Hello,

We supply small research and teaching labs. They ask us for a mini digital dry bath: a bench unit that holds sample tubes in a dry block at a set temperature for a set time, with a hinged lid they can see through. Please design one. We expect to sell 4,000 a year at a middling price.

It takes four 15 mL conical tubes, 120 mm long. They measure 15.5 mm across above a 22 mm long, 30° cone and 16.9 mm under the cap; caps are 22 mm. At least the lowest 40 mm must be at temperature. On a 25 °C bench it should hold anything from 4 to 95 °C within 1 °C. With the block empty, it should go from 25 to 95 °C in 25 minutes and from 25 to 4 °C in 30.

Bench space is short: 125 mm wide, 180 mm deep and 140 mm high with the lid shut, and 1.3 kg at most. It must run from our 12 V, 60 W adapter, which has a 5.5 x 2.5 mm barrel plug.

People wear gloves, and want to see temperature and time. They wipe everything with soap or 70% ethanol, and take the block out to wash it without opening the case. Condensation, or 5 mL spilt round the block, must not reach the electrics. Units run unattended, so neither a failed controller nor a blocked air path may overheat them.

Some users push a tube down with 30 N. The lid should stay up by itself and survive 25 N backwards on its free edge while someone holds the unit.

We assemble and test in house. Around us are the usual instrument-trade suppliers: machining, sheet metal, castings, plastics, rubber and foam, extrusions, electronics and catalogue parts.

# The design

**Cold decides the heat source**

Holding 4 °C on a 25 °C bench rules out a plain resistance heater, and a compressor won't go into 125 x 180 x 140 mm. That leaves a thermoelectric module, which heats or cools with the direction of its current. A sealed 40 x 40 x 4 mm module takes 53 W at 12 V. Fan and display add about 2 W, so steady running fits the 60 W adapter.

Block and seat together come to about 0.44 kg of aluminium, or 0.44 x 900 = 396 J/K. I allow 450 J/K for what warms with them. Heating through 70 K in 25 minutes takes 450 x 70 / 1,500 = 21 W; cooling through 21 K in 30 minutes takes 450 x 21 / 1,800 = 5.3 W, plus losses. I expect at least 30 W of heating and 7 W of cooling, both still to be tested.

**Four tubes over one small module**

Four tubes in a single row, 24 mm apart, would put the outer two 36 mm from the centre, well outside the module's 20 mm half-width. I use two rows of two instead. Rows 22 mm apart would make the 22 mm caps touch in a square pattern, so I offset them: the nearest wells are then 24.0 mm apart and every well's centre lies over the module. The offset also frees two opposite corners for the fixing screws.

The block is 71 x 47 x 46.5 mm, in 6061, with wells 16.4 mm wide and 45 mm deep. A tube is only about 15.9 mm across at that height, so it drops in freely and stands on its tip. From 22 down to 6 mm above its floor, the well follows the tube's cone. At this volume the block is sawn from bar, milled and anodised.

Two M3 x 25 screws, deep in counterbores, pull it on to the seat. A loose block would be quicker to remove, but would leave an uncontrolled air film in the heat path. A 2.5 mm hex key reaches the screws from above, and a loose M6 knob screw lifts the block.

**The stack under the block**

I could stand the module and heat sink upright behind the block, but the front row would then be 22 mm farther from the heat than the back row. With the stack underneath, all four wells stand equally high above it. It costs height, and there is enough: fan from 12 to 22 mm above the bench, heat sink from 23 to 45, block from 58.5 to 105, and the shut lid's top at 119.

The seat is a 75 x 51 x 10 mm plate of 6061. Two M4 screws at 0.6 N m give 600 / (0.2 x 4) = 750 N each, or 1,500 / 1,600 = 0.94 MPa on the module. The seat bows about 750 x 18 / (69,000 x 3,640) x 20² / 2 = 0.01 mm over the module's half-width, and I want it under 0.02. Spring washers keep the load through heat cycles. With 50 K across the module, two stainless screws with washers alone, 10.6 mm from head to seat, would leak 2 x 0.016 x 12.6 / 10.6 x 50 = 1.9 W, about a third of what cooling needs, so their heads sit on insulating bushes.

The heat sink is a 6063 extrusion with 16 fins, 17 mm high. They run from side to side, towards nine slots in each side wall of the case. The fan draws room air through slots and fins and blows it out of the floor, so warm exhaust doesn't pass through the case. Four standoffs carry the stack on a 2 mm aluminium base, and a push on a tube goes down that way, not into the plastic.

**Keeping water in the bay**

Wet air must not reach the cold faces, nor a spill the wires. A liner round the block, sealed to the seat with silicone, makes a cup with a shut floor, because every thread in the seat is blind. The space round the block averages 191 mm² over 46 mm of height, which holds 8.8 mL. The liner is glass-filled PBT, since it stands on a seat at up to 100 °C, where PC-ABS would soften. Below and around it, closed-cell foam shuts off the module and the seat: a die-cut gasket squeezed from 5 to 3.5 mm, and a moulded sleeve that the case presses down by 2 mm.

**Case, panel and lid**

A folded metal case would need a separate hinge, panel frame and board brackets. At 4,000 a year one injection-moulded shell in flame-retardant PC-ABS, with a 2.2 mm wall, includes them all. The panel slopes at 52°. Behind it a single board carries the display and five tactile switches, with its face 9.55 mm below the panel's surface. An embossed polyester film and a clear pane close the front. The pads are 9 mm wide or more, for gloves.

Tubes 120 mm long, standing above this stack, reach 180 mm above the bench. A lid that shut over them would break the 140 mm limit. I choose a low polycarbonate lid that covers the block between runs and stays open while tubes are in. It needs no spring or friction hinge: at 92° its centre of gravity is about 12 mm behind the pins, and four heels rest on the deck.

**When control fails**

A thermistor in the seat closes the control loop. Two bimetal cut-outs in series with the module work without the controller: one in the seat opens at 120 °C, the other in the heat sink at 90 °C, for a stalled fan or blocked air.

**Putting it together**

1. Press standoffs and nuts into the base; add feet and fan.
2. Pot the sensor and cut-outs, and seal the liner to the seat.
3. Clamp heat sink, module, gasket and seat; screw this stack to the standoffs in a jig that sets the liner true.
4. Fit the sleeve. Fit board, switch, socket, pane and film to the shell.
5. Plug in the leads, which have 200 mm of free length so that the shell can lie in front of the base. Lower the shell over the liner and screw it down.
6. Pin the lid, screw in the block, calibrate and test the cut-outs.

**Check against the brief**

- Size: met, at 110 mm wide, about 160 deep over switch and socket, and 119 high, shut.
- Mass: met, at about 1.1 kg against 1.3: 0.7 of aluminium, 0.2 of mouldings, 0.2 of bought parts and wiring.
- Adapter: met for the plug; for power not shown until the firmware limits it. The plug fits and steady running takes about 55 W. Unlimited, the unit would take more for some seconds when the module changes between heating and cooling: I estimate a little over 5 A, so over 60 W. The adapter is yours and stays as it is, so the firmware ramps the current at each change and never gives the module more than 4.6 A. With 2 / 12 = 0.2 A for fan and display, these take at most 4.8 A, under 60 / 12 = 5 A, which leaves 0.2 A for the control board's own draw, still to be worked out; this makes the change a little slower. The firmware is still to be written, and the limit is to be tested on your adapter before release.
- Tubes: they fit, with 45 mm in the block and 2 mm between the nearest caps. How evenly they are heated is to be tested.
- Range, 1 °C accuracy and both times: to be tested.
- Fault protection: provided by the two cut-outs, to be tested.
- Spill: met for volume, 8.8 mL against 5. The silicone joint and the foam's hold against condensation are to be tested.
- Washing the block: met without opening the case, but it takes a key and 11 turns on each screw.
- Push of 30 N: met for the floor; between feet 113 mm apart it bends the 2 mm sheet with at most 30 x 113 / 4 = 850 N mm, about 20 MPa across the grille, against a yield of about 160. On the outermost tube it adds 30 / 1,600 x (1 + 6 x (17.5 + 11) / 40) = 0.1 MPa at the module's corner, on top of the screws' 0.94; the module maker must confirm that sum before release.
- Lid: shutting it over tubes is missed, and waits for your answer to the question below. It stays up. A push of 25 N, 67.5 mm above the pins, puts about 25 x 67.5 / 15 = 113 N on the heels' tips; to be tested.
- Gloves and display: the 16-character display has room for temperature and time; key feel is to be tested.
- Cleaning: the materials are chosen for soap and ethanol, with repeated wiping to be tested. Bleach attacks the block, so the instructions forbid it.
- Price: not costed; to be worked out from suppliers' quotes before any mould is ordered.

The weakest point in use is the lid: it doesn't cover the tubes during a run, so their upper 75 mm stand in room air. To shut over them, its top would have to be more than 180 + 2 = 182 mm above the bench: would you allow that, or is a lid for the empty block enough?

The lid is drawn low, and I'd like your answer before its mould is ordered.

design.py (build123d, millimetres) builds the pieces and their assembly, and ends with product, the parts list, where each made piece names the folder of its shop programs. Its other words: bodies: what moves as one, the first standing still; joins: how the copies of a body hold; joints: a tree, each at 0 in the pose drawn; after: joints that move first; holds_by: the pair that keeps a setting, or hand, or load; flexible: thin and springy; stops: copies that meet at the end of a range; followers: pushed along until they touch; springs: their two ends; order: each copy with the way it comes from, and how far; show: about six seconds of the product at work; comes_out: pulls right out; along: threaded on before the wire is fixed; beside: lies by the product; yearly: how many are made in a year; spec: the ratings, loads, sizes and flows of such a product; harnesses: wires and cables with their ends, holds and runs, cut to length. Part 1 of 2:

FILE: design.py
"""Mini digital dry bath: a Peltier module heats and cools a tube block under a clear lid."""
from functools import cache
from math import asin, cos, degrees, radians, sin, sqrt, tan

from build123d import *


# Shell
WIDTH, FRONT, REAR, RIM, DECK = 110, -77, 78, 10, 98
WALL, DRAFT = 2.2, 1
KNEE, SLOPE = 46.5, 52
BOW_R, BOW_Y = 650, 10  # the sides are arcs in plan, widest at BOW_Y
KNEE_R, FRONT_R, REAR_R, DECK_R = 10, 9, 7, 3
VENTS, VENT_PITCH, VENT_W, VENT_H, VENT_Y, VENT_Z = 9, 5.7, 3, 25, 26.5, 46.5  # on both sides
BAY_Y, BAY_GAP, LEDGE, STEP_Z, COLLAR_Z = 21, 0.6, 2.5, 101.5, 104.5
STEP_PLAY, STEP_R, COLLAR_R = 0.2, 2.5, 0.8  # the shell's step centres the liner, whose rim is the collar
POSTS = [(-29.5, -67.5), (29.5, -67.5)]  # bosses for the base
POST_D, POST_RIB, INSERT_D, INSERT_L = 8, 1, 4, 6
SWITCH_AT, SOCKET_AT, SOCKET_D, SOCKET_FLATS, SOCKET_OUT = (18, 64), (-12, 64), 8, 7.2, 5  # on the rear wall
SWITCH_TAGS, SOCKET_TAGS = 7, 5  # pitch of their tags
SWITCH_W, SWITCH_H, ROCK = 19, 12.8, 12  # body and tilt of a 21 x 15 rocker switch

# Inside of the rocker switch, with depths from the rocker's pivot
ROCKER_UNDER, STEM_D, STEM_L, STEM_BORE, CHAMBER_W, CHAMBER_DEPTH = 2, 5, 6.5, 3.1, 13, 10
TAG_T, TAG_W, CRADLE_DEPTH, EAR = 0.8, 4.8, 9, 0.8
BLADE_L, BLADE_T, BLADE_TILT, BLADE_PLAY = 9, 0.5, 10, 0.2
NOSE_R, NOSE_L, NOSE_LIFT = 1.5, 4.5, 0.6  # the round-nosed plunger
COIL_WIRE, COIL_D, COIL_FITTED = 0.4, 2.8, 5.5  # its spring has 7 active coils, closed ends and a free length of 8

# Control panel: x across, y up the slope from the overlay's lower edge
PANEL_UP, OVERLAY_W, OVERLAY_H, LOW_R, HIGH_R, RECESS = 5, 77.5, 55.5, 5, 2, 0.3
FILM = 0.26
WINDOW_W, WINDOW_H, WINDOW_Y, WINDOW_R = 65, 11, 38.5, 0.6
PANE_W, PANE_H, PANE_R, PANE_T, PANE_LEDGE = 71, 17, 1, 0.5, 2  # shuts the window from behind the overlay
KEY_D, START_D, EMBOSS = 9, 13, 0.4
KEYS = {"program": (-25, 16), "up": (-10.5, 21.5), "down": (-10.5, 10.5), "next": (4, 16), "start": (23, 14)}
TACT_W, TACT_BODY, TACT_H, PLUNGER_D, KEY_TRAVEL = 6, 3.5, 9.5, 3.5, 0.25
KEY_GAP, KEY_OPENING = 0.15, 5.5  # play of the plunger under the film, and its square opening in the wall
KEYPAD_W, KEYPAD_H, KEYPAD_Y, KEYPAD_DEPTH = 65, 22, 15.5, 1.1  # the unglued film gives into this relief, whose floor stops a hard press
LCD_W, LCD_H, LCD_T, LCD_LEG, LCD_GAP = 71, 24, 5, 4, 0.4  # it stands free behind the wall
BOARD_W, BOARD_H, BOARD_T, BOARD_R, BOARD_Y, BOARD_HOLE = 86, 56, 1.6, 2, 34, 3.2
BOARD_DEPTH = TACT_H + KEY_GAP + RECESS - EMBOSS
BOARD_HOLES = [(x, y) for x in (-39, 39) for y in (10, 44)]
BOSS_WALL, BOSS_SLOT, BOSS_SLOT_L, BOSS_AHEAD, BOSS_BELOW = 1.3, 2.25, 8, 2.5, 3  # upright hollow bosses; a screw cuts its thread in both flanks of the slot
PANEL_OPENINGS = [(0, WINDOW_Y, PANE_W - 2 * PANE_LEDGE, PANE_H - 2 * PANE_LEDGE, RECESS + PANE_T), *[(x, y, KEY_OPENING, KEY_OPENING, KEYPAD_DEPTH) for x, y in KEYS.values()]]
LABEL_W, LABEL_H, LABEL_R, LABEL_T, LABEL_Y = 17, 15, 0.5, 0.2, -31

# Lid and hinge
LID_W, LID_D, LID_H, LID_WALL, LID_R, LID_OPEN = 96, 64.5, 21, 2, 3, 92
HINGE_Y, HINGE_UP, KNUCKLE_R, HINGE_PLAY = 56.5, 3.5, 2.75, 0.25  # so that the lid's wall swings clear of the collar
KNUCKLE_X = (10, 24.5, 35)  # ends of the middle, the shell's and the outer knuckles
PIN_D, PIN_L, PIN_TIGHT, PIN_FREE = 2, 30, 1.98, 2.3  # the pin's knurl bites in the shell's knuckle
HEEL_W, HEEL_H = 2.4, 15  # the lid's stop

# Block
BLOCK_W, BLOCK_D, BLOCK_H, BLOCK_R, BLOCK_PROUD, EDGE = 71, 47, 46.5, 0.5, 0.5, 0.3
WELL_D, WELL_DEPTH, LEAD_IN = 16.4, 45, 0.5
CONE_L, CONE_ANGLE = 22, 15  # the tube's cone, and its angle a side
BALL_R, TIP_D, POINT = 4, 6.5, 118  # a ball mill and a flat drill end the cone in place of a form drill
WELLS = [(-8, 11), (17.5, 11), (8, -11), (-17.5, -11)]
FIXINGS, FIXING_BORE = [(-24.5, 12), (24.5, -12)], 6.5
FIXING_DEPTH, BLOCK_SCREW = 27, 25
LIFTER_D, LIFTER_CORE, LIFTER_THREAD, LIFTER_DEPTH = 6, 5, 12, 17  # M6 for the block lifter
LIFTER_L, GRIP_D, GRIP_H, LIFTER_AT = 35, 20, 15, (0, 92)  # the lifter stands behind the unit
M3_CLEAR, M4_CLEAR = 3.4, 4.5
HEX = {3: 2.5, 4: 3}  # sockets across flats, ISO 4762
HEX_KEY_LONG, HEX_KEY_SHORT, HEX_KEY_BEND, HEX_KEY_AT = 58.5, 20.5, 4, (-45, 106)  # ISO 2936; the block screws' key lies behind the unit

# Thermal stack
SEAT_W, SEAT_D, SEAT_T, MODULE_W, MODULE_T = 75, 51, 10, 40, 4
LINER_DRAFT, SKIRT, BOND = 0.5, 4, 0.3  # the liner's skirt laps the seat's edge, with room for the silicone
NEST_W, NEST_DEPTH, RELIEF_AT, RELIEF_D = 40.4, 0.5, 18.3, 6  # locates the module under the seat
CLAMPS, BUSH_D, BUSH_HOLE, BUSH_FLANGE, WASHER_T, SPRING_T = [(-28, 0), (28, 0)], 6, 6.2, 1.5, 0.8, 1.3
M3_CORE, M4_CORE, SEAT_THREAD, SEAT_DRILLED, CARBIDE_POINT = 2.5, 3.3, 7, 8.8, 140  # blind threads, so that the bay's floor is shut
SENSOR_Z, SENSOR_D, SENSOR_L, SENSOR_BORE, SENSOR_DEPTH = 4, 3, 18, 3.1, 19.5
CUTOUT_X, SINK_CUTOUT_X, CUTOUT_W, CUTOUT_L, CUTOUT_T, POCKET_W, POCKET_L = -28, 8, 7, 15, 3.5, 7.4, 19
LEAD_D, LEAD_OUT, MODULE_LEAD_X, GROOVE, NOTCH = 1.8, 9, 17, 2, 5  # the module's leads dip through notches in the gasket into grooves in the sink
SINK_L, SINK_W, SINK_T = 84, 88, 5
FINS, FIN_T, FIN_H, FIN_PITCH, FIN_FIRST = 8, 1.2, 17, 4.1, 5.7  # on each side of the screws' channel
PILLARS, PILLAR_D, PILLAR_H = [(x, y) for x in (-24, 24) for y in (-39.5, 39.5)], 7.1, 30
FOAM_W, FOAM_D, FOAM_R, GASKET_T, GASKET_HOLE, SLEEVE_WALL, SLEEVE_SQUEEZE = 88, 64, 6, 5, 5, 5, 2
SLITS = [(0, 1.6, 3.4), (CUTOUT_X, 3.8, 1.2)]  # place, width and height; the sleeve closes round the leads of sensor and cut-out
FAN_W, FAN_T, FAN_BORE, FAN_HUB, FAN_PITCH, FAN_HOLE = 70, 10, 67, 28, 61.5, 3.5

# Base and feet
SHEET, BEND_R, BASE_GAP, CLINCH_D = 2, 2, 0.6, 4.2
FLANGE_W, FLANGE_H, FLANGE_SCREWS = 76, 19, [(-30, 12), (30, 12)]
GRILLE_R, GRILLE_W, GRILLE_WEB = (16, 23, 30), 4.5, 4
FEET = [(way * x, y) for way in (-1, 1) for x, y in ((41, -64), (43.5, 49))]  # the rear pair clears the heads of the fan's screws
FOOT_D, FOOT_TIP = 17, 15
FOOT_BORE, FOOT_WEB = 8, 3.5
MOUNTS, MOUNT_W, MOUNT_T = [(54, 84), (-18, 76)], 12.5, 3.2  # tie mounts on the right wall
FLOOR_MOUNTS = {"fan": (-32, -36), "sensor": (-14, -42), "module": (16, -42)}  # and on the base
SERVICE_LOOP = 200  # free lead from each of these to the board: the shell lifts off and lies in front of the base, still plugged in

LEAN = tan(radians(DRAFT))
KNEE_Y = FRONT + (KNEE - RIM) * LEAN
HINGE_Z = DECK + HINGE_UP
BLOCK_TOP = COLLAR_Z + BLOCK_PROUD
BLOCK_Z = BLOCK_TOP - BLOCK_H
SEAT_Z = BLOCK_Z - SEAT_T
SINK_Z = SEAT_Z + NEST_DEPTH - MODULE_T
FLOOR = RIM + SHEET
BAY_W, BAY_D = BLOCK_W + 2 * BAY_GAP, BLOCK_D + 2 * BAY_GAP
COLLAR_W, COLLAR_D = BAY_W + 2 * LEDGE, BAY_D + 2 * LEDGE
CONE_TOP = WELL_DEPTH - CONE_L
BALL_DEPTH = CONE_TOP + (WELL_D / 2 - BALL_R / cos(radians(CONE_ANGLE))) / tan(radians(CONE_ANGLE))  # of its centre, where it fills the cone
NOSE_DEPTH = (CRADLE_DEPTH * cos(radians(BLADE_TILT)) - TAG_T / 2 - BLADE_T - NOSE_R) / cos(radians(ROCK + BLADE_TILT))  # of its centre, where it rests on the blade
COIL_Z = NOSE_L - NOSE_R - NOSE_DEPTH  # the plunger's back, along the rocker's stem
FAN_HOLES = [(x * FAN_PITCH / 2, y * FAN_PITCH / 2) for x in (-1, 1) for y in (-1, 1)]
UP_SLOPE = Vector(0, cos(radians(SLOPE)), sin(radians(SLOPE)))
PANEL = Plane(Vector(0, KNEE_Y, KNEE) + UP_SLOPE * PANEL_UP, (1, 0, 0), (0, -UP_SLOPE.Z, UP_SLOPE.Y))
BACK = Plane((0, REAR, RIM), (-1, 0, 0), (0, 1, LEAN))
HINGE = Plane.YZ.shift_origin((0, HINGE_Y, HINGE_Z))
UP = (Align.CENTER, Align.CENTER, Align.MIN)
DOWN = (Align.CENTER, Align.CENTER, Align.MAX)
FLIP = Rot(180, 0, 0)


@cache
def hull(inset):
    """The shell's body, so far inside its outer face; it runs on down to the floor."""
    with BuildPart() as body:
        with BuildSketch(Plane.YZ) as side:
            crest = KNEE_Y + (DECK - KNEE) / tan(radians(SLOPE))
            Polygon((FRONT - RIM * LEAN, 0), (REAR + RIM * LEAN, 0), (REAR - (DECK - RIM) * LEAN, DECK), (crest, DECK), (KNEE_Y, KNEE), align=None)
            if inset:
                offset(amount=-inset, kind=Kind.INTERSECTION)
            fillet(side.vertices().sort_by(Axis.Y)[2], KNEE_R - inset)
        extrude(amount=WIDTH, both=True)
        for way in (1, -1):
            with Locations((way * (WIDTH / 2 - BOW_R), BOW_Y)):
                Cone(BOW_R - inset + RIM * LEAN, BOW_R - inset - DECK * LEAN, DECK + RIM, rotation=(0, 0, 90), align=UP, mode=Mode.INTERSECT)
        corners = [e for f in body.faces().filter_by(GeomType.CONE) for e in f.edges() if e.bounding_box().size.Z > 1]
        fillet([e for e in corners if e.center().Y < 0], FRONT_R - inset)
        fillet([e for e in corners if e.center().Y > 0], REAR_R - inset)
        fillet(body.faces().sort_by(Axis.Z)[-1].edges(), DECK_R - inset)
    return body.part


def overlay_outline(grow=0):
    with BuildSketch() as outline:
        with Locations((0, OVERLAY_H / 2)):
            Rectangle(OVERLAY_W + 2 * grow, OVERLAY_H + 2 * grow)
        fillet(outline.vertices().group_by(Axis.Y)[0], LOW_R + grow)
        fillet(outline.vertices().group_by(Axis.Y)[-1], HIGH_R + grow)
    return outline.sketch


def vent_openings():
    with BuildPart() as cuts:
        with BuildSketch(Plane.YZ), Locations((VENT_Y, VENT_Z)), GridLocations(VENT_PITCH, 0, VENTS, 1):
            SlotOverall(VENT_H, VENT_W, rotation=90)
        extrude(amount=WIDTH, both=True)
    return cuts.part


def socket_section(grow=0):
    with BuildSketch() as section:
        Circle(SOCKET_D / 2 + grow)
        Rectangle(SOCKET_FLATS + 2 * grow, 2 * SOCKET_D, mode=Mode.INTERSECT)
    return section.sketch


def rear_openings():
    with BuildPart() as cuts:
        with BuildSketch(BACK.offset(1)):
            with Locations(SWITCH_AT):
                Rectangle(SWITCH_W + 0.2, SWITCH_H + 0.2)
            with Locations(SOCKET_AT):
                add(socket_section(0.1))
            with Locations(*FLANGE_SCREWS):
                Circle(M3_CLEAR / 2)
        extrude(amount=-WALL - 1.1)
    return cuts.part


def drilled(d, depth, point=POINT):
    """A drilled hole from z = 0 down to the depth of its tip."""
    cone = d / 2 / tan(radians(point / 2))
    with BuildPart() as hole:
        with BuildSketch(Plane.XZ):
            Polygon((0, 0), (0, -depth), (d / 2, cone - depth), (d / 2, 0), align=None)
        revolve(axis=Axis.Z)
    return hole.part


def board_boss():
    """About the point where its screw enters."""
    with BuildPart() as boss:
        for wall, taper, mode in ((BOSS_WALL, -DRAFT / 2, Mode.ADD), (0, DRAFT / 2, Mode.SUBTRACT)):
            with BuildSketch(Plane.XY.offset(-BOSS_BELOW)), Locations((0, -BOSS_AHEAD)):
                SlotOverall(BOSS_SLOT_L + 2 * wall, BOSS_SLOT + 2 * wall, rotation=90)
            extrude(amount=2 * BOARD_DEPTH, taper=taper, mode=mode)
        split(bisect_by=Plane((0, 0, 0), z_dir=PANEL.z_dir))
    return boss.part


def make_shell():
    boss = board_boss()
    with BuildPart() as shell:
        add(hull(0))
        split(bisect_by=Plane.XY.offset(RIM))
        add(hull(WALL), mode=Mode.SUBTRACT)
        # the step round the collar
        with BuildSketch(Plane.XY.offset(DECK)), Locations((0, BAY_Y)):
            RectangleRounded(COLLAR_W + 2 * LEDGE, COLLAR_D + 2 * LEDGE, STEP_R)
        extrude(amount=STEP_Z - DECK, taper=DRAFT)
        fillet(shell.faces().sort_by(Axis.Z)[-1].edges(), 0.5)
        with BuildSketch(Plane.XY.offset(STEP_Z)), Locations((0, BAY_Y)):
            RectangleRounded(COLLAR_W + 2 * STEP_PLAY, COLLAR_D + 2 * STEP_PLAY, COLLAR_R)
        extrude(amount=DECK - WALL - STEP_Z, taper=-DRAFT, mode=Mode.SUBTRACT)
        # hinge knuckles
        knuckle_x, knuckle_l = (KNUCKLE_X[0] + KNUCKLE_X[1]) / 2, KNUCKLE_X[1] - KNUCKLE_X[0] - 2 * HINGE_PLAY
        with BuildSketch(HINGE.offset(knuckle_x), HINGE.offset(-knuckle_x)):
            Circle(KNUCKLE_R)
            Trapezoid(2 * (KNUCKLE_R + HINGE_UP * LEAN), HINGE_UP, 90 - DRAFT, align=(Align.CENTER, Align.MAX))
            Circle(PIN_TIGHT / 2, mode=Mode.SUBTRACT)
        extrude(amount=knuckle_l / 2, both=True)
        with BuildSketch(Plane.XY.offset(DECK - WALL)), Locations((knuckle_x, HINGE_Y), (-knuckle_x, HINGE_Y)):
            SlotOverall(knuckle_l - 3, 2)
        extrude(amount=3, taper=DRAFT, mode=Mode.SUBTRACT)
        # cored posts for the base, each on a rib to the front wall, and bosses for the board
        with BuildPart():
            with BuildSketch(Plane.XY.offset(FLOOR)), Locations(*POSTS):
                Rectangle(POST_RIB, POST_D + 0.5, align=(Align.CENTER, Align.MAX))
            extrude(amount=KNEE, taper=-DRAFT / 2)
            with Locations(*[(x, y, FLOOR) for x, y in POSTS]):
                Cone(POST_D / 2, (POST_D + KNEE * LEAN) / 2, KNEE, align=UP)
                Cone(INSERT_D / 2, (INSERT_D - KNEE * LEAN) / 2, KNEE, align=UP, mode=Mode.SUBTRACT)
            with Locations(*[PANEL.from_local_coords((x, y, -BOARD_DEPTH)) for x, y in BOARD_HOLES]):
                add(boss)
            add(hull(WALL - 0.5), mode=Mode.INTERSECT)
        # the overlay's recess, the keypad's relief, the pane's rebate, and openings for the display and the keys
        with BuildSketch(PANEL.offset(-RECESS)):
            add(overlay_outline(0.2))
        extrude(amount=RECESS + 0.1, taper=-SLOPE - 3, mode=Mode.SUBTRACT)
        with BuildSketch(PANEL.offset(-KEYPAD_DEPTH)), Locations((0, KEYPAD_Y)):
            RectangleRounded(KEYPAD_W, KEYPAD_H, 2)
        extrude(amount=KEYPAD_DEPTH, taper=-SLOPE - 3, mode=Mode.SUBTRACT)
        with BuildSketch(PANEL.offset(-RECESS - PANE_T)), Locations((0, WINDOW_Y)):
            RectangleRounded(PANE_W + 0.4, PANE_H + 0.4, PANE_R)
        extrude(amount=RECESS + PANE_T, taper=-SLOPE - 3, mode=Mode.SUBTRACT)
        with BuildSketch(PANEL):
            for x, y, w, h, _ in PANEL_OPENINGS:
                with Locations((x, y)):
                    Rectangle(w, h)
        extrude(amount=-WALL - 0.1, mode=Mode.SUBTRACT)
        add([vent_openings(), rear_openings()], mode=Mode.SUBTRACT)
    return shell.part


def liner_body(inset):
    """The liner's outside, so far inside its outer face; z = 0 is the seat's upper face."""
    with BuildPart() as body:
        with BuildSketch(Plane.XY.offset(COLLAR_Z - BLOCK_Z)):
            RectangleRounded(COLLAR_W - 2 * inset, COLLAR_D - 2 * inset, BLOCK_R if inset else COLLAR_R)
        extrude(amount=BLOCK_Z - COLLAR_Z - SKIRT, taper=-LINER_DRAFT)
    return body.part


def make_liner():
    """Heat-proof wall of the bay: with the seat it makes a shut cup, which keeps spills and condensate for wiping out."""
    with BuildPart() as liner:
        add(liner_body(0))
        fillet(liner.faces().sort_by(Axis.Z)[-1].edges(), 0.5)
        add(liner_body(LEDGE), mode=Mode.SUBTRACT)
        with BuildSketch():
            RectangleRounded(SEAT_W + 2 * BOND, SEAT_D + 2 * BOND, BLOCK_R)
        extrude(amount=-SKIRT, taper=-LINER_DRAFT, mode=Mode.SUBTRACT)
    return liner.part


def lid_box(inset):
    """The lid's box about the hinge's axis, shut, so far inside its outer face."""
    with BuildPart() as box:
        with BuildSketch(Plane.XY.offset(-HINGE_UP)), Locations((0, -KNUCKLE_R - HINGE_PLAY - LID_D / 2)):
            RectangleRounded(LID_W - 2 * inset, LID_D - 2 * inset, LID_R - inset)
        extrude(amount=LID_H - inset, taper=DRAFT)
        fillet(box.faces().sort_by(Axis.Z)[-1].edges(), LID_R - 0.5 - inset)
    return box.part


def make_lid():
    inner, between, outer = KNUCKLE_X
    root = KNUCKLE_R + HINGE_PLAY + LID_WALL / 2
    with BuildPart() as lid:
        add(lid_box(0))
        add(lid_box(LID_WALL), mode=Mode.SUBTRACT)
        for start, end in ((-outer, -between), (-inner, inner), (between, outer)):
            with BuildSketch(Plane.YZ.offset(start)):
                Circle(KNUCKLE_R)
                Rectangle(root, 2 * KNUCKLE_R, align=(Align.MAX, Align.CENTER))
            extrude(amount=end - start)
        # four heels come down flat on the deck when the lid is open
        with BuildSketch(), Locations(*[(way * (x - HEEL_W / 2), -root) for way in (-1, 1) for x in (inner, outer)]):
            Rectangle(HEEL_W, root + HINGE_UP, align=(Align.CENTER, Align.MIN))
        extrude(amount=HEEL_H, taper=LID_OPEN - 90)
        Cylinder(PIN_FREE / 2, LID_W, rotation=(0, 90, 0), mode=Mode.SUBTRACT)
    return lid.part


def well():
    """From z = 0 down: a straight bore, the tube's cone, and room for its tip."""
    slant = radians(CONE_ANGLE)
    with BuildPart() as hole:
        with BuildSketch(Plane.XZ):
            Polygon((0, 0), (0, -BALL_DEPTH), (BALL_R * cos(slant), -BALL_DEPTH - BALL_R * sin(slant)), (WELL_D / 2, -CONE_TOP),
                    (WELL_D / 2, -LEAD_IN), (WELL_D / 2 + LEAD_IN, 0), align=None)
            with Locations((0, -BALL_DEPTH)):
                Circle(BALL_R)
            Rectangle(TIP_D, WELL_DEPTH, align=(Align.CENTER, Align.MAX))
            split(bisect_by=Plane.YZ)
        revolve(axis=Axis.Z)
    return hole.part


def make_block():
    with BuildPart() as block:
        with BuildSketch():
            RectangleRounded(BLOCK_W, BLOCK_D, BLOCK_R)
        extrude(amount=BLOCK_H)
        chamfer(block.edges().filter_by(Plane.XY), EDGE)
        with Locations((0, 0, BLOCK_H)):
            with Locations(*WELLS):
                add(well(), mode=Mode.SUBTRACT)
            with Locations(*FIXINGS):
                CounterBoreHole(M3_CLEAR / 2, FIXING_BORE / 2, FIXING_DEPTH)
            add(drilled(LIFTER_CORE, LIFTER_DEPTH), mode=Mode.SUBTRACT)
            CounterSinkHole(LIFTER_D / 2, LIFTER_D / 2 + EDGE, LIFTER_THREAD, 90)
    return block.part


def make_seat():
    with BuildPart() as seat:
        Box(SEAT_W, SEAT_D, SEAT_T, align=UP)
        for face, spots, d, core in ((Pos(Z=SEAT_T), FIXINGS, 3, M3_CORE), (FLIP, CLAMPS, 4, M4_CORE)):
            with Locations(face), Locations(*spots):
                add(drilled(core, SEAT_DRILLED, CARBIDE_POINT), mode=Mode.SUBTRACT)
                Hole(d / 2, SEAT_THREAD)
        with BuildSketch():
            Rectangle(NEST_W, NEST_W)
            with GridLocations(2 * RELIEF_AT, 2 * RELIEF_AT, 2, 2):
                Circle(RELIEF_D / 2)
        extrude(amount=NEST_DEPTH, mode=Mode.SUBTRACT)
        with BuildSketch(), Locations((CUTOUT_X, -SEAT_D / 2)):
            SlotOverall(2 * POCKET_L, POCKET_W, rotation=90)
        extrude(amount=CUTOUT_T, mode=Mode.SUBTRACT)
        with Locations(Plane.XZ.offset(SEAT_D / 2)), Locations((0, SENSOR_Z)):
            add(drilled(SENSOR_BORE, SENSOR_DEPTH), mode=Mode.SUBTRACT)
    return seat.part


def sink_profile(stock=0):
    """The extruded section; the channel in the middle takes the clamp screws' heads."""
    with BuildSketch() as profile:
        with Locations((0, -SINK_T)):
            Rectangle(SINK_W, SINK_T + stock, align=(Align.CENTER, Align.MIN))
            with Locations(*[(way * (FIN_FIRST + k * FIN_PITCH), 0) for way in (-1, 1) for k in range(FINS)]):
                Rectangle(FIN_T, FIN_H, align=(Align.CENTER, Align.MAX))
    return profile.sketch


def make_heat_sink():
    with BuildPart() as sink:
        with BuildSketch(Plane.YZ):
            add(sink_profile())
        extrude(amount=SINK_L / 2, both=True)
        with Locations(*CLAMPS):
            Hole(BUSH_HOLE / 2)
        with Locations(*PILLARS):
            Hole(M4_CLEAR / 2)
        with BuildSketch(), Locations((SINK_CUTOUT_X, -SINK_W / 2)):
            SlotOverall(2 * POCKET_L, POCKET_W, rotation=90)
        extrude(amount=-CUTOUT_T, mode=Mode.SUBTRACT)
        with BuildSketch(), Locations((-MODULE_LEAD_X, -SINK_W / 2), (MODULE_LEAD_X, -SINK_W / 2)):
            SlotOverall(SINK_W - MODULE_W, GROOVE, rotation=90)
        extrude(amount=-GROOVE, mode=Mode.SUBTRACT)
    return sink.part


def gasket_outline():
    with BuildSketch() as outline:
        RectangleRounded(FOAM_W, FOAM_D, FOAM_R)
        Rectangle(MODULE_W, MODULE_W, mode=Mode.SUBTRACT)
        with Locations((0, -MODULE_W / 2)), GridLocations(MODULE_W - NOTCH, 0, 2, 1):
            Rectangle(NOTCH, 2 * NOTCH, mode=Mode.SUBTRACT)
        with Locations(*CLAMPS):
            Circle(GASKET_HOLE / 2, mode=Mode.SUBTRACT)
    return outline.sketch


def make_gasket():
    with BuildPart() as gasket:
        extrude(gasket_outline(), GASKET_T)
    return gasket.part


def sleeve_body(wall):
    """It narrows upward, and closes tight round the liner under the deck."""
    with BuildPart() as body:
        with BuildSketch():
            RectangleRounded(FOAM_W + 2 * (wall - SLEEVE_WALL), FOAM_D + 2 * (wall - SLEEVE_WALL), FOAM_R + wall - SLEEVE_WALL)
        extrude(amount=DECK - WALL - SINK_Z - GASKET_T + SLEEVE_SQUEEZE, taper=DRAFT)
    return body.part


def sleeve_slits():
    with BuildPart() as slits:
        with BuildSketch(Plane.XZ):
            for x, w, h in SLITS:
                with Locations((x, 0)):
                    Trapezoid(w, h, 90 - 2 * DRAFT, align=(Align.CENTER, Align.MIN))
        extrude(amount=FOAM_D)
    return slits.part


def make_sleeve():
    with BuildPart() as sleeve:
        add(sleeve_body(SLEEVE_WALL))
        add([sleeve_body(0), sleeve_slits()], mode=Mode.SUBTRACT)
    return sleeve.part


BEND_Y = REAR - WALL - SHEET - BEND_R - (SHEET + BEND_R) * LEAN  # where the base's flange begins to turn up


def base_flat():
    """The floor of the base, with its holes and the fan's grille."""
    inset = WALL + BASE_GAP
    with BuildSketch() as flat:
        with Locations((0, FRONT + inset)):
            Rectangle(WIDTH, BEND_Y - FRONT - inset, align=(Align.CENTER, Align.MIN))
        for way in (1, -1):
            with Locations(Location((way * (WIDTH / 2 - BOW_R), BOW_Y), 90)):
                Circle(BOW_R - inset, mode=Mode.INTERSECT)
        fillet(flat.vertices(), FRONT_R - WALL)
        for spots, d in ((FEET, CLINCH_D), (POSTS, M3_CLEAR)):
            with Locations(*spots):
                Circle(d / 2, mode=Mode.SUBTRACT)
        with Locations((0, BAY_Y)):
            for spots, d in ((PILLARS, PILLAR_D), (FAN_HOLES, M4_CLEAR)):
                with Locations(*spots):
                    Circle(d / 2, mode=Mode.SUBTRACT)
            for r in GRILLE_R:
                web = degrees(asin((GRILLE_WEB + GRILLE_W) / 2 / r))
                with PolarLocations(0, 4):
                    SlotArc(Edge.make_circle(r, start_angle=web, end_angle=90 - web), GRILLE_W, mode=Mode.SUBTRACT)
    return flat.sketch


def make_base():
    with BuildPart() as base:
        extrude(base_flat(), SHEET, dir=(0, 0, 1))
        with BuildSketch(Plane.XZ.offset(-BEND_Y)):
            Rectangle(FLANGE_W, SHEET, align=(Align.CENTER, Align.MIN))
        revolve(axis=Axis((0, BEND_Y, SHEET + BEND_R), (1, 0, 0)), revolution_arc=90 + DRAFT)
        extrude(base.faces().sort_by(Axis.Z)[-1], FLANGE_H - SHEET - BEND_R)
        with Locations(Pos(Z=-RIM) * BACK.offset(-WALL).location), Locations(*FLANGE_SCREWS):
            Hole(CLINCH_D / 2, 2 * SHEET)
    return base.part


def key_pads():
    (x, up), (_, down) = KEYS["up"], KEYS["down"]
    with BuildSketch() as pads:
        with Locations(KEYS["program"], KEYS["next"]):
            Circle(KEY_D / 2)
        with Locations(KEYS["start"]):
            Circle(START_D / 2)
        with Locations((x, (up + down) / 2)):
            SlotCenterToCenter(up - down, KEY_D, rotation=90)
    return pads.sketch


def make_overlay():
    with BuildPart() as overlay:
        with BuildSketch():
            add(overlay_outline())
            with Locations((0, WINDOW_Y)):
                RectangleRounded(WINDOW_W, WINDOW_H, WINDOW_R, mode=Mode.SUBTRACT)  # over the clear pane
        extrude(amount=FILM)
        extrude(Pos(Z=FILM) * key_pads(), EMBOSS, taper=45)
        extrude(key_pads(), EMBOSS, taper=45, mode=Mode.SUBTRACT)
    return overlay.part


def make_pane():
    with BuildPart() as pane:
        with BuildSketch():
            RectangleRounded(PANE_W, PANE_H, PANE_R)
        extrude(amount=PANE_T)
    return pane.part


def label_outline():
    with BuildSketch() as outline:
        Polygon((-LABEL_W / 2, 0), (LABEL_W / 2, 0), (0, LABEL_H), align=None)
        fillet(outline.vertices(), LABEL_R)
    return outline.sketch


def make_label():
    with BuildPart() as label:
        extrude(label_outline(), LABEL_T)
    return label.part


def make_board():
    with BuildPart() as board:
        with BuildSketch():
            with Locations((0, -BOARD_Y)):
                RectangleRounded(BOARD_W, BOARD_H, BOARD_R)
            with Locations(*[(x, -y) for x, y in BOARD_HOLES]):
                Circle(BOARD_HOLE / 2, mode=Mode.SUBTRACT)
        extrude(amount=BOARD_T)
    return board.part


# Bought units


def make_display():
    height = BOARD_DEPTH - WALL - LCD_GAP
    with BuildPart() as display:
        Box(LCD_W, LCD_H, height, align=UP)
        Box(LCD_W - 2 * LCD_LEG, LCD_H, height - LCD_T, align=UP, mode=Mode.SUBTRACT)
    return display.part


def make_key_switch():
    with BuildPart() as body:
        Box(TACT_W, TACT_W, TACT_BODY, align=UP)
        with Locations((0, 0, TACT_BODY)):
            Hole(PLUNGER_D / 2 + 0.05, 2 + KEY_TRAVEL)
    return body.part


def make_key_plunger():
    with BuildPart() as plunger, Locations((0, 0, TACT_H)):
        Cylinder(PLUNGER_D / 2, TACT_H - TACT_BODY + 2, align=DOWN)
    return plunger.part


def leads(*places):
    """Lead wires that run forward from a part's front face."""
    with BuildPart() as wires:
        with BuildSketch(Plane.XZ), Locations(*places):
            Circle(LEAD_D / 2)
        extrude(amount=LEAD_OUT)
    return wires.part


def make_module():
    with BuildPart() as module:
        Box(MODULE_W, MODULE_W, MODULE_T, align=UP)
        for x in (-MODULE_LEAD_X, MODULE_LEAD_X):
            root, sunk = (x, -MODULE_W / 2, MODULE_T / 3), (x, -MODULE_W / 2 - 1.5 * NOTCH, -GROOVE / 2)
            with BuildLine() as path:
                Spline(root, sunk, tangents=[(0, -1, 0)] * 2)
                Line(sunk, (x, -SINK_W / 2 - 1, -GROOVE / 2))
            with BuildSketch(Plane(root, z_dir=(0, -1, 0))):
                Circle(LEAD_D / 2)
            sweep(path=path.line)
    return module.part


def make_sensor():
    with BuildPart() as sensor:
        with BuildSketch(Plane.XZ):
            Circle(SENSOR_D / 2)
        extrude(amount=-SENSOR_L)
        add(leads((0, 0)))
    return sensor.part


def make_cutout():
    with BuildPart() as cutout:
        with Locations((0, CUTOUT_L / 2)):
            Box(CUTOUT_W, CUTOUT_L, CUTOUT_T)
        add(leads((-1, 0), (1, 0)))
    return cutout.part


def make_fan_frame():
    with BuildPart() as frame:
        with BuildSketch():
            RectangleRounded(FAN_W, FAN_W, 4)
            Circle(FAN_BORE / 2, mode=Mode.SUBTRACT)
            with Locations(*FAN_HOLES):
                Circle(FAN_HOLE / 2, mode=Mode.SUBTRACT)
        extrude(amount=FAN_T)
        with Locations((0, 0, FAN_T)):
            Cylinder(FAN_HUB / 2, 1.5, align=DOWN)
            Cylinder(3, FAN_T - 3, align=DOWN)
            with PolarLocations(0, 2, 45, 180):
                Box(FAN_BORE + 1, 3, 1.5, align=DOWN)
    return frame.part


def make_fan_rotor():
    with BuildPart() as rotor:
        with Locations((0, 0, 1)):
            Cylinder(FAN_HUB / 2, FAN_T - 2.7, align=UP)
        with Locations((0, 0, FAN_T)):
            Hole(3.05, FAN_T - 2.9)
        with Locations((0, 0, 4.5)), PolarLocations(22, 9):
            Box(20, 11, 0.8, rotation=(30, 0, 0))
    return rotor.part


def make_switch_body():
    with BuildPart() as body:
        Box(21, 15, 2, align=UP)
        Box(SWITCH_W, SWITCH_H, 11, align=DOWN)
        with BuildSketch(Plane.XZ):  # barbs behind the wall
            Polygon((-SWITCH_W / 2 - 0.6, -WALL), (-SWITCH_W / 2, -8), (SWITCH_W / 2, -8), (SWITCH_W / 2 + 0.6, -WALL), align=None)
        extrude(amount=3, both=True)
        # the rocker's pocket, whose floor stops it at both ends of its tilt, and the contacts' chamber
        with BuildSketch(Plane.XZ):
            with Locations(Rot(Z=-ROCK), Rot(Z=ROCK)), Locations((0, -ROCKER_UNDER)):
                Rectangle(SWITCH_W, SWITCH_H, align=(Align.CENTER, Align.MIN))
            Rectangle(17, SWITCH_H, mode=Mode.INTERSECT)
            Rectangle(CHAMBER_W, CHAMBER_DEPTH, align=(Align.CENTER, Align.MAX))
        extrude(amount=5.2, both=True, mode=Mode.SUBTRACT)
        Cylinder(1, SWITCH_H, rotation=(90, 0, 0))
        Cylinder(1, STEM_D, rotation=(90, 0, 0), mode=Mode.SUBTRACT)
        with Locations((0, 0, -11)), GridLocations(SWITCH_TAGS, 0, 2, 1):
            Box(TAG_T, TAG_W, 5, align=DOWN)
        # one tag forks into the blade's rest and its cradle, the other ends in the fixed contact; they are drawn in one with the case
        with BuildSketch(Plane.XZ):
            for x in (-SWITCH_TAGS / 2, 0, SWITCH_TAGS / 2):
                with Locations((x, -CRADLE_DEPTH - abs(x) * tan(radians(BLADE_TILT)))):
                    Circle(TAG_T / 2)
                    Rectangle(TAG_T, CHAMBER_DEPTH - CRADLE_DEPTH, align=(Align.CENTER, Align.MAX))
        extrude(amount=TAG_W / 2, both=True)
        with Locations((0, 0, -CRADLE_DEPTH)), GridLocations(0, TAG_W - EAR, 1, 2):
            Box(TAG_T, EAR, TAG_T / 2 + EAR, align=UP)
    return body.part


def make_rocker():
    with BuildPart() as rocker:
        with BuildSketch(Plane.XZ):
            Circle(8.2)
            Polygon((-9, -ROCKER_UNDER), (9, -ROCKER_UNDER), (9, 4), (0, 3), (-9, 4), align=None, mode=Mode.INTERSECT)
            Circle(1.05, mode=Mode.SUBTRACT)
        extrude(amount=5, both=True)
        with Locations((0, 0, -STEM_L)):
            Cylinder(STEM_D / 2, STEM_L - ROCKER_UNDER, align=UP)
            Cylinder(STEM_BORE / 2, STEM_L + COIL_Z + COIL_FITTED, align=UP, mode=Mode.SUBTRACT)
    return rocker.part


def make_rocker_plunger():
    """Its spring presses it on the blade; as it passes over the cradle, blade and rocker snap over."""
    with BuildPart() as plunger:
        Cylinder(NOSE_R, NOSE_L - NOSE_R, align=DOWN)
        with Locations((0, 0, NOSE_R - NOSE_L)):
            Sphere(NOSE_R)
    return plunger.part


def make_contact_blade():
    """A see-saw about the cradle's round edge; the cradle's ears stand in its notches."""
    with BuildPart() as blade:
        with BuildSketch(Plane.XY.offset(TAG_T / 2)):
            Rectangle(BLADE_L, TAG_W)
            with GridLocations(0, TAG_W - EAR, 1, 2):
                Rectangle(TAG_T + 2 * BLADE_PLAY, EAR + 2 * BLADE_PLAY, mode=Mode.SUBTRACT)
        extrude(amount=BLADE_T)
    return blade.part


def make_socket():
    """Takes a barrel plug 5.5 x 2.5. It goes in from inside, with its wires on; two flats keep it from turning."""
    with BuildPart() as socket:
        extrude(socket_section(), SOCKET_OUT)
        extrude(socket_section(), -WALL)
        with Locations((0, 0, -WALL)):
            Cylinder(5.5, 11 - WALL, align=DOWN)
        with BuildSketch(Plane.XY.offset(SOCKET_OUT)):
            Circle(5.7 / 2)
            Circle(2.45 / 2, mode=Mode.SUBTRACT)
        extrude(amount=-10, mode=Mode.SUBTRACT)
        with Locations((0, 0, -11)), GridLocations(SOCKET_TAGS, 0, 2, 1):
            Box(0.5, 2.5, 5, align=DOWN)
    return socket.part


def make_foot():
    with BuildPart() as foot:
        Cone(FOOT_TIP / 2, FOOT_D / 2, RIM, align=UP)
        fillet(foot.edges().sort_by(Axis.Z)[0], 1.5)
        Cone(FOOT_BORE / 2 + 0.25, FOOT_BORE / 2, RIM - FOOT_WEB, align=UP, mode=Mode.SUBTRACT)
        Hole(3.2 / 2)
    return foot.part


def make_lifter():
    with BuildPart() as lifter:
        Cylinder(GRIP_D / 2, GRIP_H, align=UP)
        fillet(lifter.edges().filter_by(GeomType.CIRCLE), 1.5)
        Cylinder(LIFTER_D / 2, GRIP_H + LIFTER_L, align=UP)
        chamfer(lifter.edges().sort_by(Axis.Z)[-1], 0.6)
    return lifter.part


def make_hex_key():
    """Lying on a flat."""
    half = HEX[3] / 2
    with BuildPart() as key:
        with BuildLine(Plane.XY.offset(half)) as path:
            FilletPolyline((HEX_KEY_LONG - half, 0), (0, 0), (0, half - HEX_KEY_SHORT), radius=HEX_KEY_BEND)
        with BuildSketch(Plane.YZ.offset(HEX_KEY_LONG - half)), Locations((0, half)):
            RegularPolygon(half, 6, major_radius=False)
        sweep(path=path.line)
    return key.part


def make_tie_mount():
    with BuildPart() as mount:
        Box(MOUNT_W, MOUNT_W, 1, align=UP)
        Box(5, 6, MOUNT_T, align=UP)
        with Locations((0, 0, 1)):
            Box(3, 6, 1.2, align=UP, mode=Mode.SUBTRACT)
    return mount.part


def ring(bore, *steps):
    """A washer, bush or threaded sleeve: steps of (diameter, from, to)."""
    with BuildPart() as part:
        for d, low, high in steps:
            with Locations((0, 0, low)):
                Cylinder(d / 2, high - low, align=UP)
        Hole(bore / 2)
    return part.part


def screw(d, length, head_d, head_h, drive):
    with BuildPart() as part:
        Cylinder(head_d / 2, head_h, align=UP)
        fillet(part.edges().sort_by(Axis.Z)[-1], head_h * (0.1 if drive == "hex" else 0.5))
        Cylinder(d / 2, length, align=DOWN)
        with BuildSketch(Plane.XY.offset(head_h)):
            if drive == "hex":
                RegularPolygon(HEX[d] / 2, 6, major_radius=False)
            else:
                with PolarLocations(0, 2, 0, 180):
                    Rectangle(d, d / 4)
        extrude(amount=-head_h / 2, mode=Mode.SUBTRACT)
    return part.part


def make_nut():
    with BuildPart() as nut:
        with BuildSketch():
            RegularPolygon(13 / 2, 6, major_radius=False)
            Circle(SOCKET_D / 2, mode=Mode.SUBTRACT)
        extrude(amount=4)
    return nut.part


def make_pin():
    with BuildPart() as pin:
        Cylinder(PIN_D / 2, PIN_L, align=UP)
        chamfer(pin.edges().filter_by(GeomType.CIRCLE), 0.2)
    return pin.part


def right_wall(y, z):
    """The plane that touches the inside of the right wall there."""
    r = BOW_R - WALL - (z - RIM) * LEAN
    x = sqrt(r**2 - (y - BOW_Y) ** 2)
    return Plane((x + WIDTH / 2 - BOW_R, y, z), (BOW_Y - y, x, 0), (-x, BOW_Y - y, -r * LEAN))

bay, panel, back = Pos(0, BAY_Y), PANEL.location, BACK.location
rocker_at = back * Pos(SWITCH_AT) * Rot(Y=ROCK)
board_face = panel * Pos(Z=-BOARD_DEPTH)
under_sink, fan_inlet = bay * Pos(Z=SINK_Z - SINK_T), bay * Pos(Z=FLOOR + FAN_T) * FLIP
sensor_at = bay * Pos(0, -SEAT_D / 2, SEAT_Z + SENSOR_Z)
cutout_at, sink_cutout_at = bay * Pos(CUTOUT_X, -SEAT_D / 2, SEAT_Z + CUTOUT_T / 2), bay * Pos(SINK_CUTOUT_X, -SINK_W / 2, SINK_Z - CUTOUT_T / 2)

if __name__ == "__main__":
    foot, pin, key_switch, key_plunger, mount = make_foot(), make_pin(), make_key_switch(), make_key_plunger(), make_tie_mount()
    m3_screw, sink_screw, cutout = screw(3, 8, 5.6, 2.4, "cross"), screw(4, 12, 8, 3.1, "cross"), make_cutout()
    block_screw, clamp_screw = screw(3, BLOCK_SCREW, 5.5, 3, "hex"), screw(4, 18, 7, 4, "hex")
    board_screw, fan_screw = screw(2.9, 8, 5.5, 2.4, "cross"), screw(4.2, 9.5, 8, 3.5, "cross")
    clinch, pillar, insert = ring(3, (CLINCH_D, -0.9, 0), (6.3, 0, 1.5)), ring(4, (PILLAR_D, 0, PILLAR_H)), ring(3, (INSERT_D, -INSERT_L, 0))
    bush, m4_washer, spring_washer = ring(4.2, (BUSH_D, -4, 0), (9, 0, BUSH_FLANGE)), ring(4.3, (9, 0, WASHER_T)), ring(4.3, (9, 0, SPRING_T))
    rocker_spring = ring(COIL_D - 2 * COIL_WIRE, (COIL_D, 0, COIL_FITTED))
    clamps = [under_sink * Pos(c) * FLIP for c in CLAMPS]
    assembly = Compound(children=[
        Location() * make_shell(),  # Shell-1
        Pos(0, HINGE_Y, HINGE_Z) * Rot(X=-LID_OPEN) * make_lid(),  # Lid-1
        *[Pos(way * KNUCKLE_X[2], HINGE_Y, HINGE_Z) * Rot(Y=-90 * way) * pin for way in (-1, 1)],  # Hinge pin
        panel * Pos(Z=-RECESS) * make_overlay(),  # Overlay-1
        panel * Pos(0, WINDOW_Y, -RECESS - PANE_T) * make_pane(),  # Pane-1
        Pos(0, LABEL_Y, DECK) * make_label(),  # Label-1
        bay * Pos(Z=BLOCK_Z) * make_block(),  # Block-1
        *[bay * Pos(x, y, BLOCK_TOP - FIXING_DEPTH) * block_screw for x, y in FIXINGS],  # Block screw
        bay * Pos(Z=SEAT_Z) * make_seat(),  # Seat-1
        bay * Pos(Z=BLOCK_Z) * make_liner(),  # Liner-1
        sensor_at * make_sensor(),  # Sensor-1
        cutout_at * cutout,  # Thermal cut-out-1
        sink_cutout_at * cutout,  # Sink cut-out-1
        bay * Pos(Z=SINK_Z) * make_module(),  # Peltier module-1
        bay * Pos(Z=SINK_Z) * make_gasket(),  # Gasket-1
        bay * Pos(Z=SINK_Z + GASKET_T) * make_sleeve(),  # Sleeve-1
        bay * Pos(Z=SINK_Z) * make_heat_sink(),  # Heat sink-1
        *[c * bush for c in clamps],  # Insulating bush
        *[c * Pos(Z=BUSH_FLANGE) * m4_washer for c in clamps],  # Clamp washer
        *[c * Pos(Z=BUSH_FLANGE + WASHER_T) * spring_washer for c in clamps],  # Spring washer
        *[c * Pos(Z=BUSH_FLANGE + WASHER_T + SPRING_T) * clamp_screw for c in clamps],  # Clamp screw
        Pos(Z=RIM) * make_base(),  # Base-1
        *[bay * Pos(x, y, RIM) * pillar for x, y in PILLARS],  # Pillar
        *[bay * Pos(x, y, SINK_Z) * sink_screw for x, y in PILLARS],  # Sink screw
        fan_inlet * make_fan_frame(),  # Fan-1
        fan_inlet * make_fan_rotor(),  # Fan rotor-1
        *[bay * Pos(x, y, RIM) * FLIP * fan_screw for x, y in FAN_HOLES],  # Fan screw
        *[Pos(x, y, FLOOR) * clinch for x, y in FEET],  # Clinch nut
        *[back * Pos(x, y, -WALL - SHEET) * FLIP * clinch for x, y in FLANGE_SCREWS],  # Clinch nut
        *[Pos(f) * foot for f in FEET],  # Foot
        *[Pos(x, y, RIM - FOOT_WEB) * FLIP * m3_screw for x, y in FEET],  # Foot screw
        *[Pos(x, y, FLOOR) * FLIP * insert for x, y in POSTS],  # Insert
        *[Pos(x, y, RIM) * FLIP * m3_screw for x, y in POSTS],  # Case screw
        *[back * Pos(s) * m3_screw for s in FLANGE_SCREWS],  # Case screw
        board_face * FLIP * make_board(),  # Control board-1
        *[board_face * Pos(x, y, -BOARD_T) * FLIP * board_screw for x, y in BOARD_HOLES],  # Board screw
        board_face * Pos(0, WINDOW_Y) * make_display(),  # Display-1
        *[board_face * Pos(k) * key_switch for k in KEYS.values()],  # Key switch
        *[board_face * Pos(k) * key_plunger for k in KEYS.values()],  # Key plunger
        back * Pos(SWITCH_AT) * make_switch_body(),  # Power switch-1
        rocker_at * make_rocker(),  # Rocker-1
        rocker_at * Pos(Z=COIL_Z) * rocker_spring,  # Rocker spring-1
        rocker_at * Pos(Z=COIL_Z) * make_rocker_plunger(),  # Rocker plunger-1
        back * Pos(*SWITCH_AT, -CRADLE_DEPTH) * Rot(Y=-BLADE_TILT) * make_contact_blade(),  # Contact blade-1
        back * Pos(SOCKET_AT) * make_socket(),  # DC socket-1
        back * Pos(SOCKET_AT) * make_nut(),  # Socket nut-1
        *[right_wall(*m).location * mount for m in MOUNTS],  # Tie mount
        *[Pos(x, y, FLOOR) * Rot(Z=90) * mount for x, y in FLOOR_MOUNTS.values()],  # Tie mount
        Pos(LIFTER_AT) * make_lifter(),  # Lifter-1
        Pos(HEX_KEY_AT) * make_hex_key(),  # Hex key-1
    ])


def copies(name, count, first=1):
    return [f"{name}-{k}" for k in range(first, first + count)]


def on(plane, *point):
    return list(plane.from_local_coords(point))


def put(names, way, travel):
    return {"put": [names] if isinstance(names, str) else names, "from": list(way), "travel": travel}


def lead(copy, place, length=LEAD_OUT, **more):
    return {"on": copy, "by": "lead", "at": list((place * Pos(Y=-length)).position), "out": AHEAD, **more}


def tags(copy, by, at, edge, pitch):
    """Two wires that leave a rear fitting's tags upward."""
    return {"on": copy, "by": by, "at": on(BACK, at[0], at[1] + edge, -14.5), "out": list(BACK.y_dir), "row": [-1, 0, 0], "pitch": pitch}


def floor_tie(name):
    return {"tie": f"Tie mount-{3 + list(FLOOR_MOUNTS).index(name)}", "at": [*FLOOR_MOUNTS[name], FLOOR + MOUNT_T + 2], "along": AHEAD}


def plug(ref):
    return {"board": "Control board-1", "ref": ref}


ABOVE, BELOW, AHEAD = (0, 0, 1), (0, 0, -1), (0, -1, 0)
OUT, IN, BEHIND, BEFORE = list(PANEL.z_dir), list(-PANEL.z_dir), list(BACK.z_dir), list(-BACK.z_dir)
STEM = Plane(rocker_at)
UNSCREWED = 360 * (BLOCK_SCREW - BLOCK_H + FIXING_DEPTH) / 0.5
LID_GRIP = list((Pos(0, HINGE_Y, HINGE_Z) * Rot(X=-LID_OPEN) * Pos(0, -KNUCKLE_R - HINGE_PLAY - LID_D, LID_H / 2 - HINGE_UP)).position)
FAN = "fan 70 x 70 x 10, 12 V 2 W, with leads"
TACT = "tactile switch 6 x 6 x 9.5, 1.3 N"
ROCKER = "rocker switch 21 x 15, snap-in, 12 V 10 A, 30 N mm, plunger spring 7 N"

product = {
    "name": "Mini digital dry bath",
    "yearly": 4000,
    "pieces": {
        "Shell": {"folder": "shell", "material": "PC-ABS V0", "finish": "white plastic"},
        "Lid": {"folder": "lid", "material": "PC", "finish": "clear"},
        "Overlay": {"folder": "overlay", "material": "PET", "finish": "#93979b plastic", "flexible": True},
        "Pane": {"folder": "pane", "material": "PET", "finish": "clear"},
        "Liner": {"folder": "liner", "material": "PBT-GF30 V0", "finish": "white plastic"},
        "Label": {"folder": "label", "material": "PET", "finish": "#f0a01e plastic"},
        "Block": {"folder": "block", "material": "aluminium 6061-T6", "finish": "aluminium"},
        "Seat": {"folder": "seat", "material": "aluminium 6061-T6", "finish": "aluminium"},
        "Heat sink": {"folder": "heat_sink", "material": "aluminium 6063-T6", "finish": "aluminium"},
        "Gasket": {"folder": "gasket", "material": "foam", "finish": "black foam"},  # closed-cell EPDM for 130 C; the seat squeezes it by 30%
        "Sleeve": {"folder": "sleeve", "material": "foam", "finish": "black foam"},  # the same foam; the deck presses it down, which shuts the joint between step and liner
        "Base": {"folder": "base", "material": "aluminium 5052-H32", "finish": "aluminium"},
        "Control board": {"folder": "control_board", "material": "FR4"},  # the controller's firmware is left out
        "Peltier module": {"bought": "Peltier module 40 x 40 x 4, 12 V 53 W, edge-sealed, for 150 C", "finish": "white ceramic", "grams": 24},  # the grease on both faces isn't drawn
        "Sensor": {"bought": "NTC thermistor probe 10k, 3 x 18, with leads", "finish": "stainless steel", "grams": 1},
        "Thermal cut-out": {"bought": "bimetal thermal cut-out 120 C 10 A, 15 x 7 x 3.5, insulated case, with leads", "finish": "white plastic", "grams": 2},
        "Sink cut-out": {"bought": "bimetal thermal cut-out 90 C 10 A, 15 x 7 x 3.5, insulated case, with leads", "finish": "white plastic", "grams": 2},  # stops the module if the fan stalls or the air is blocked
        "Fan": {"bought": FAN, "finish": "black plastic", "grams": 22},
        "Fan rotor": {"bought": FAN, "finish": "black plastic", "grams": 10},
        "Display": {"bought": "LCD 16 x 1, chip on glass, 71 x 24, blue LED backlight, 5 V 0.1 W", "finish": "#1468f0 plastic", "grams": 16},
        "Key switch": {"bought": TACT, "finish": "black plastic", "grams": 0.2},
        "Key plunger": {"bought": TACT, "finish": "black plastic", "grams": 0.1},
        "Power switch": {"bought": ROCKER, "finish": "black plastic", "material": "PA6", "grams": 3},
        "Rocker": {"bought": ROCKER, "finish": "black plastic", "material": "PA6", "grams": 1},
        "Rocker spring": {"bought": ROCKER, "finish": "steel", "material": "spring steel", "grams": 0.07},
        "Rocker plunger": {"bought": ROCKER, "finish": "white plastic", "material": "PA6", "grams": 0.03},
        "Contact blade": {"bought": ROCKER, "finish": "silver", "material": "brass C260", "grams": 0.16},  # silver-plated and greased
        "DC socket": {"bought": "DC panel socket 5.5 x 2.5, rear-mounted, 12 V 6 A", "finish": "nickel", "grams": 4,
                      "threads": [{"male": True, "d": SOCKET_D, "pitch": 1, "from": [0, 0, SOCKET_OUT], "to": [0, 0, -WALL]}]},
        "Socket nut": {"bought": "ISO4035 M8x1"},
        "Tie mount": {"bought": "self-adhesive cable tie mount 12.5 x 12.5", "finish": "white plastic", "material": "PA6", "grams": 0.4},
        "Insulating bush": {"bought": "insulating shoulder bush M4, 6 x 4, PPS", "finish": "brown plastic", "material": "PPS-GF40", "grams": 0.3},
        "Spring washer": {"bought": "conical spring washer DIN 6796 M4", "finish": "stainless steel", "material": "stainless spring steel 301", "grams": 0.4},
        "Clamp washer": {"bought": "ISO7089 M4"},
        "Clamp screw": {"bought": "ISO4762 M4x18", "finish": "stainless steel"},  # 0.6 N m each, which presses the module with 0.9 MPa
        "Block screw": {"bought": "ISO4762 M3x25", "finish": "stainless steel"},
        "Hinge pin": {"bought": "knurled hinge pin 2 x 30, knurled in the middle", "finish": "stainless steel", "material": "stainless steel 303", "grams": 0.7},  # its knurl of 2.15 is drawn plain
        "Pillar": {"bought": "STANDOFF M4x30"},
        "Clinch nut": {"bought": "CLINCH M3"},
        "Insert": {"bought": "INSERT M3x6"},
        "Sink screw": {"bought": "ISO7045 M4x12"},
        "Case screw": {"bought": "ISO7045 M3x8"},
        "Foot screw": {"bought": "ISO7045 M3x8"},
        "Foot": {"bought": "screw-on rubber foot 17 x 10, with moulded-in steel washer", "finish": "#8c8c8c rubber", "material": "rubber EPDM", "grams": 2.5},
        "Lifter": {"bought": "knob screw M6 x 35, plastic grip 20 x 15", "finish": "black plastic", "grams": 13,
                   "threads": [{"male": True, "d": LIFTER_D, "pitch": 1, "from": [0, 0, GRIP_H + LIFTER_L], "to": [0, 0, GRIP_H]}]},
        "Hex key": {"bought": "hex key 2.5 mm, ISO 2936", "finish": "blackened steel", "grams": 3},
        "Fan screw": {"bought": "TAPPING 4.2x9.5"},
        "Board screw": {"bought": "TAPPING 2.9x8"},
    },
    "bodies": {
        "frame": ["Shell-1"], "lid": ["Lid-1"], "block": ["Block-1"], "rotor": ["Fan rotor-1"], "rocker": ["Rocker-1", "Rocker spring-1"],
        "rocker plunger": ["Rocker plunger-1"], "blade": ["Contact blade-1"],
        **{f"block screw {k}": [f"Block screw-{k}"] for k in (1, 2)},
        **{f"{key} plunger": [f"Key plunger-{k}"] for k, key in enumerate(KEYS, 1)},
    },
    "joins": [
        *[[c, "Shell-1", "press"] for c in copies("Hinge pin", 2)],
        *[[c, "Shell-1", "press"] for c in copies("Insert", 2)],  # melted in
        *[[c, "Base-1", "press"] for c in copies("Pillar", 4) + copies("Clinch nut", 6)],  # self-clinching
        *[[c, "Shell-1", "glue"] for c in ["Pane-1", "Overlay-1", "Label-1"] + copies("Tie mount", 2)],  # self-adhesive
        ["Overlay-1", "Pane-1", "glue"],
        ["Liner-1", "Seat-1", "glue"],  # sealed all round with silicone for 200 C, centred on a dummy block while it cures
        *[[c, "Seat-1", "glue"] for c in ("Sensor-1", "Thermal cut-out-1")],  # potted in heat-conducting epoxy for 150 C
        ["Sink cut-out-1", "Heat sink-1", "glue"],
        *[[c, "Control board-1", "solder"] for c in ["Display-1"] + copies("Key switch", 5)],
        *[[c, "Base-1", "glue"] for c in copies("Tie mount", 3, 3)],
        ["Power switch-1", "Shell-1", "snap"],
    ],
    "joints": [
        {"name": "lid", "type": "hinge", "on": "frame", "moves": "lid", "at": [0, HINGE_Y, HINGE_Z], "axis": [1, 0, 0], "range": [0, LID_OPEN], "holds_by": "hand"},
        {"name": "fan", "type": "hinge", "on": "frame", "moves": "rotor", "at": [0, BAY_Y, FLOOR], "axis": ABOVE},  # this way round it draws room air through vents and fins, and blows it out of the floor
        {"name": "power", "type": "hinge", "on": "frame", "moves": "rocker", "at": on(BACK, *SWITCH_AT, 0), "axis": list(-BACK.y_dir), "range": [0, 2 * ROCK], "holds_by": ["Rocker plunger-1", "Contact blade-1"]},  # 0 is off
        {"name": "rocker plunger", "type": "slide", "on": "rocker", "moves": "rocker plunger", "at": on(STEM, 0, 0, COIL_Z), "axis": list(STEM.z_dir), "range": [0, NOSE_LIFT]},
        {"name": "contact", "type": "hinge", "on": "frame", "moves": "blade", "at": on(BACK, *SWITCH_AT, -CRADLE_DEPTH), "axis": list(BACK.y_dir), "range": [0, 2 * BLADE_TILT]},  # 0 is open
        *[{"name": f"block screw {k}", "type": "screw", "on": "frame", "moves": f"block screw {k}", "at": [x, BAY_Y + y, BLOCK_Z], "axis": ABOVE, "pitch": 0.5,
           "range": [0, UNSCREWED], "comes_out": True} for k, (x, y) in enumerate(FIXINGS, 1)],
        {"name": "block", "type": "slide", "on": "frame", "moves": "block", "at": [0, BAY_Y, BLOCK_Z], "axis": ABOVE, "range": [0, BLOCK_H + 3], "comes_out": True, "holds_by": "hand",
         "after": {f"block screw {k}": UNSCREWED for k in (1, 2)}},  # screwed down in use; with the screws out it falls back on the seat
        *[{"name": f"{key} key", "type": "slide", "on": "frame", "moves": f"{key} plunger", "at": on(PANEL, *at, 0), "axis": IN, "range": [0, KEY_TRAVEL]} for key, at in KEYS.items()],
    ],
    "stops": [
        *[{"joint": "lid", "at": a, "between": ["Lid-1", "Shell-1"]} for a in (0, LID_OPEN)],
        *[{"joint": "power", "at": a, "between": ["Rocker-1", "Power switch-1"]} for a in (0, 2 * ROCK)],
        *[{"joint": "contact", "at": a, "between": ["Contact blade-1", "Power switch-1"]} for a in (0, 2 * BLADE_TILT)],
        {"joint": "block", "at": 0, "between": ["Block-1", "Seat-1"]},
        *[{"joint": f"{key} key", "at": KEY_TRAVEL, "between": [f"Key plunger-{k}", f"Key switch-{k}"]} for k, key in enumerate(KEYS, 1)],
    ],
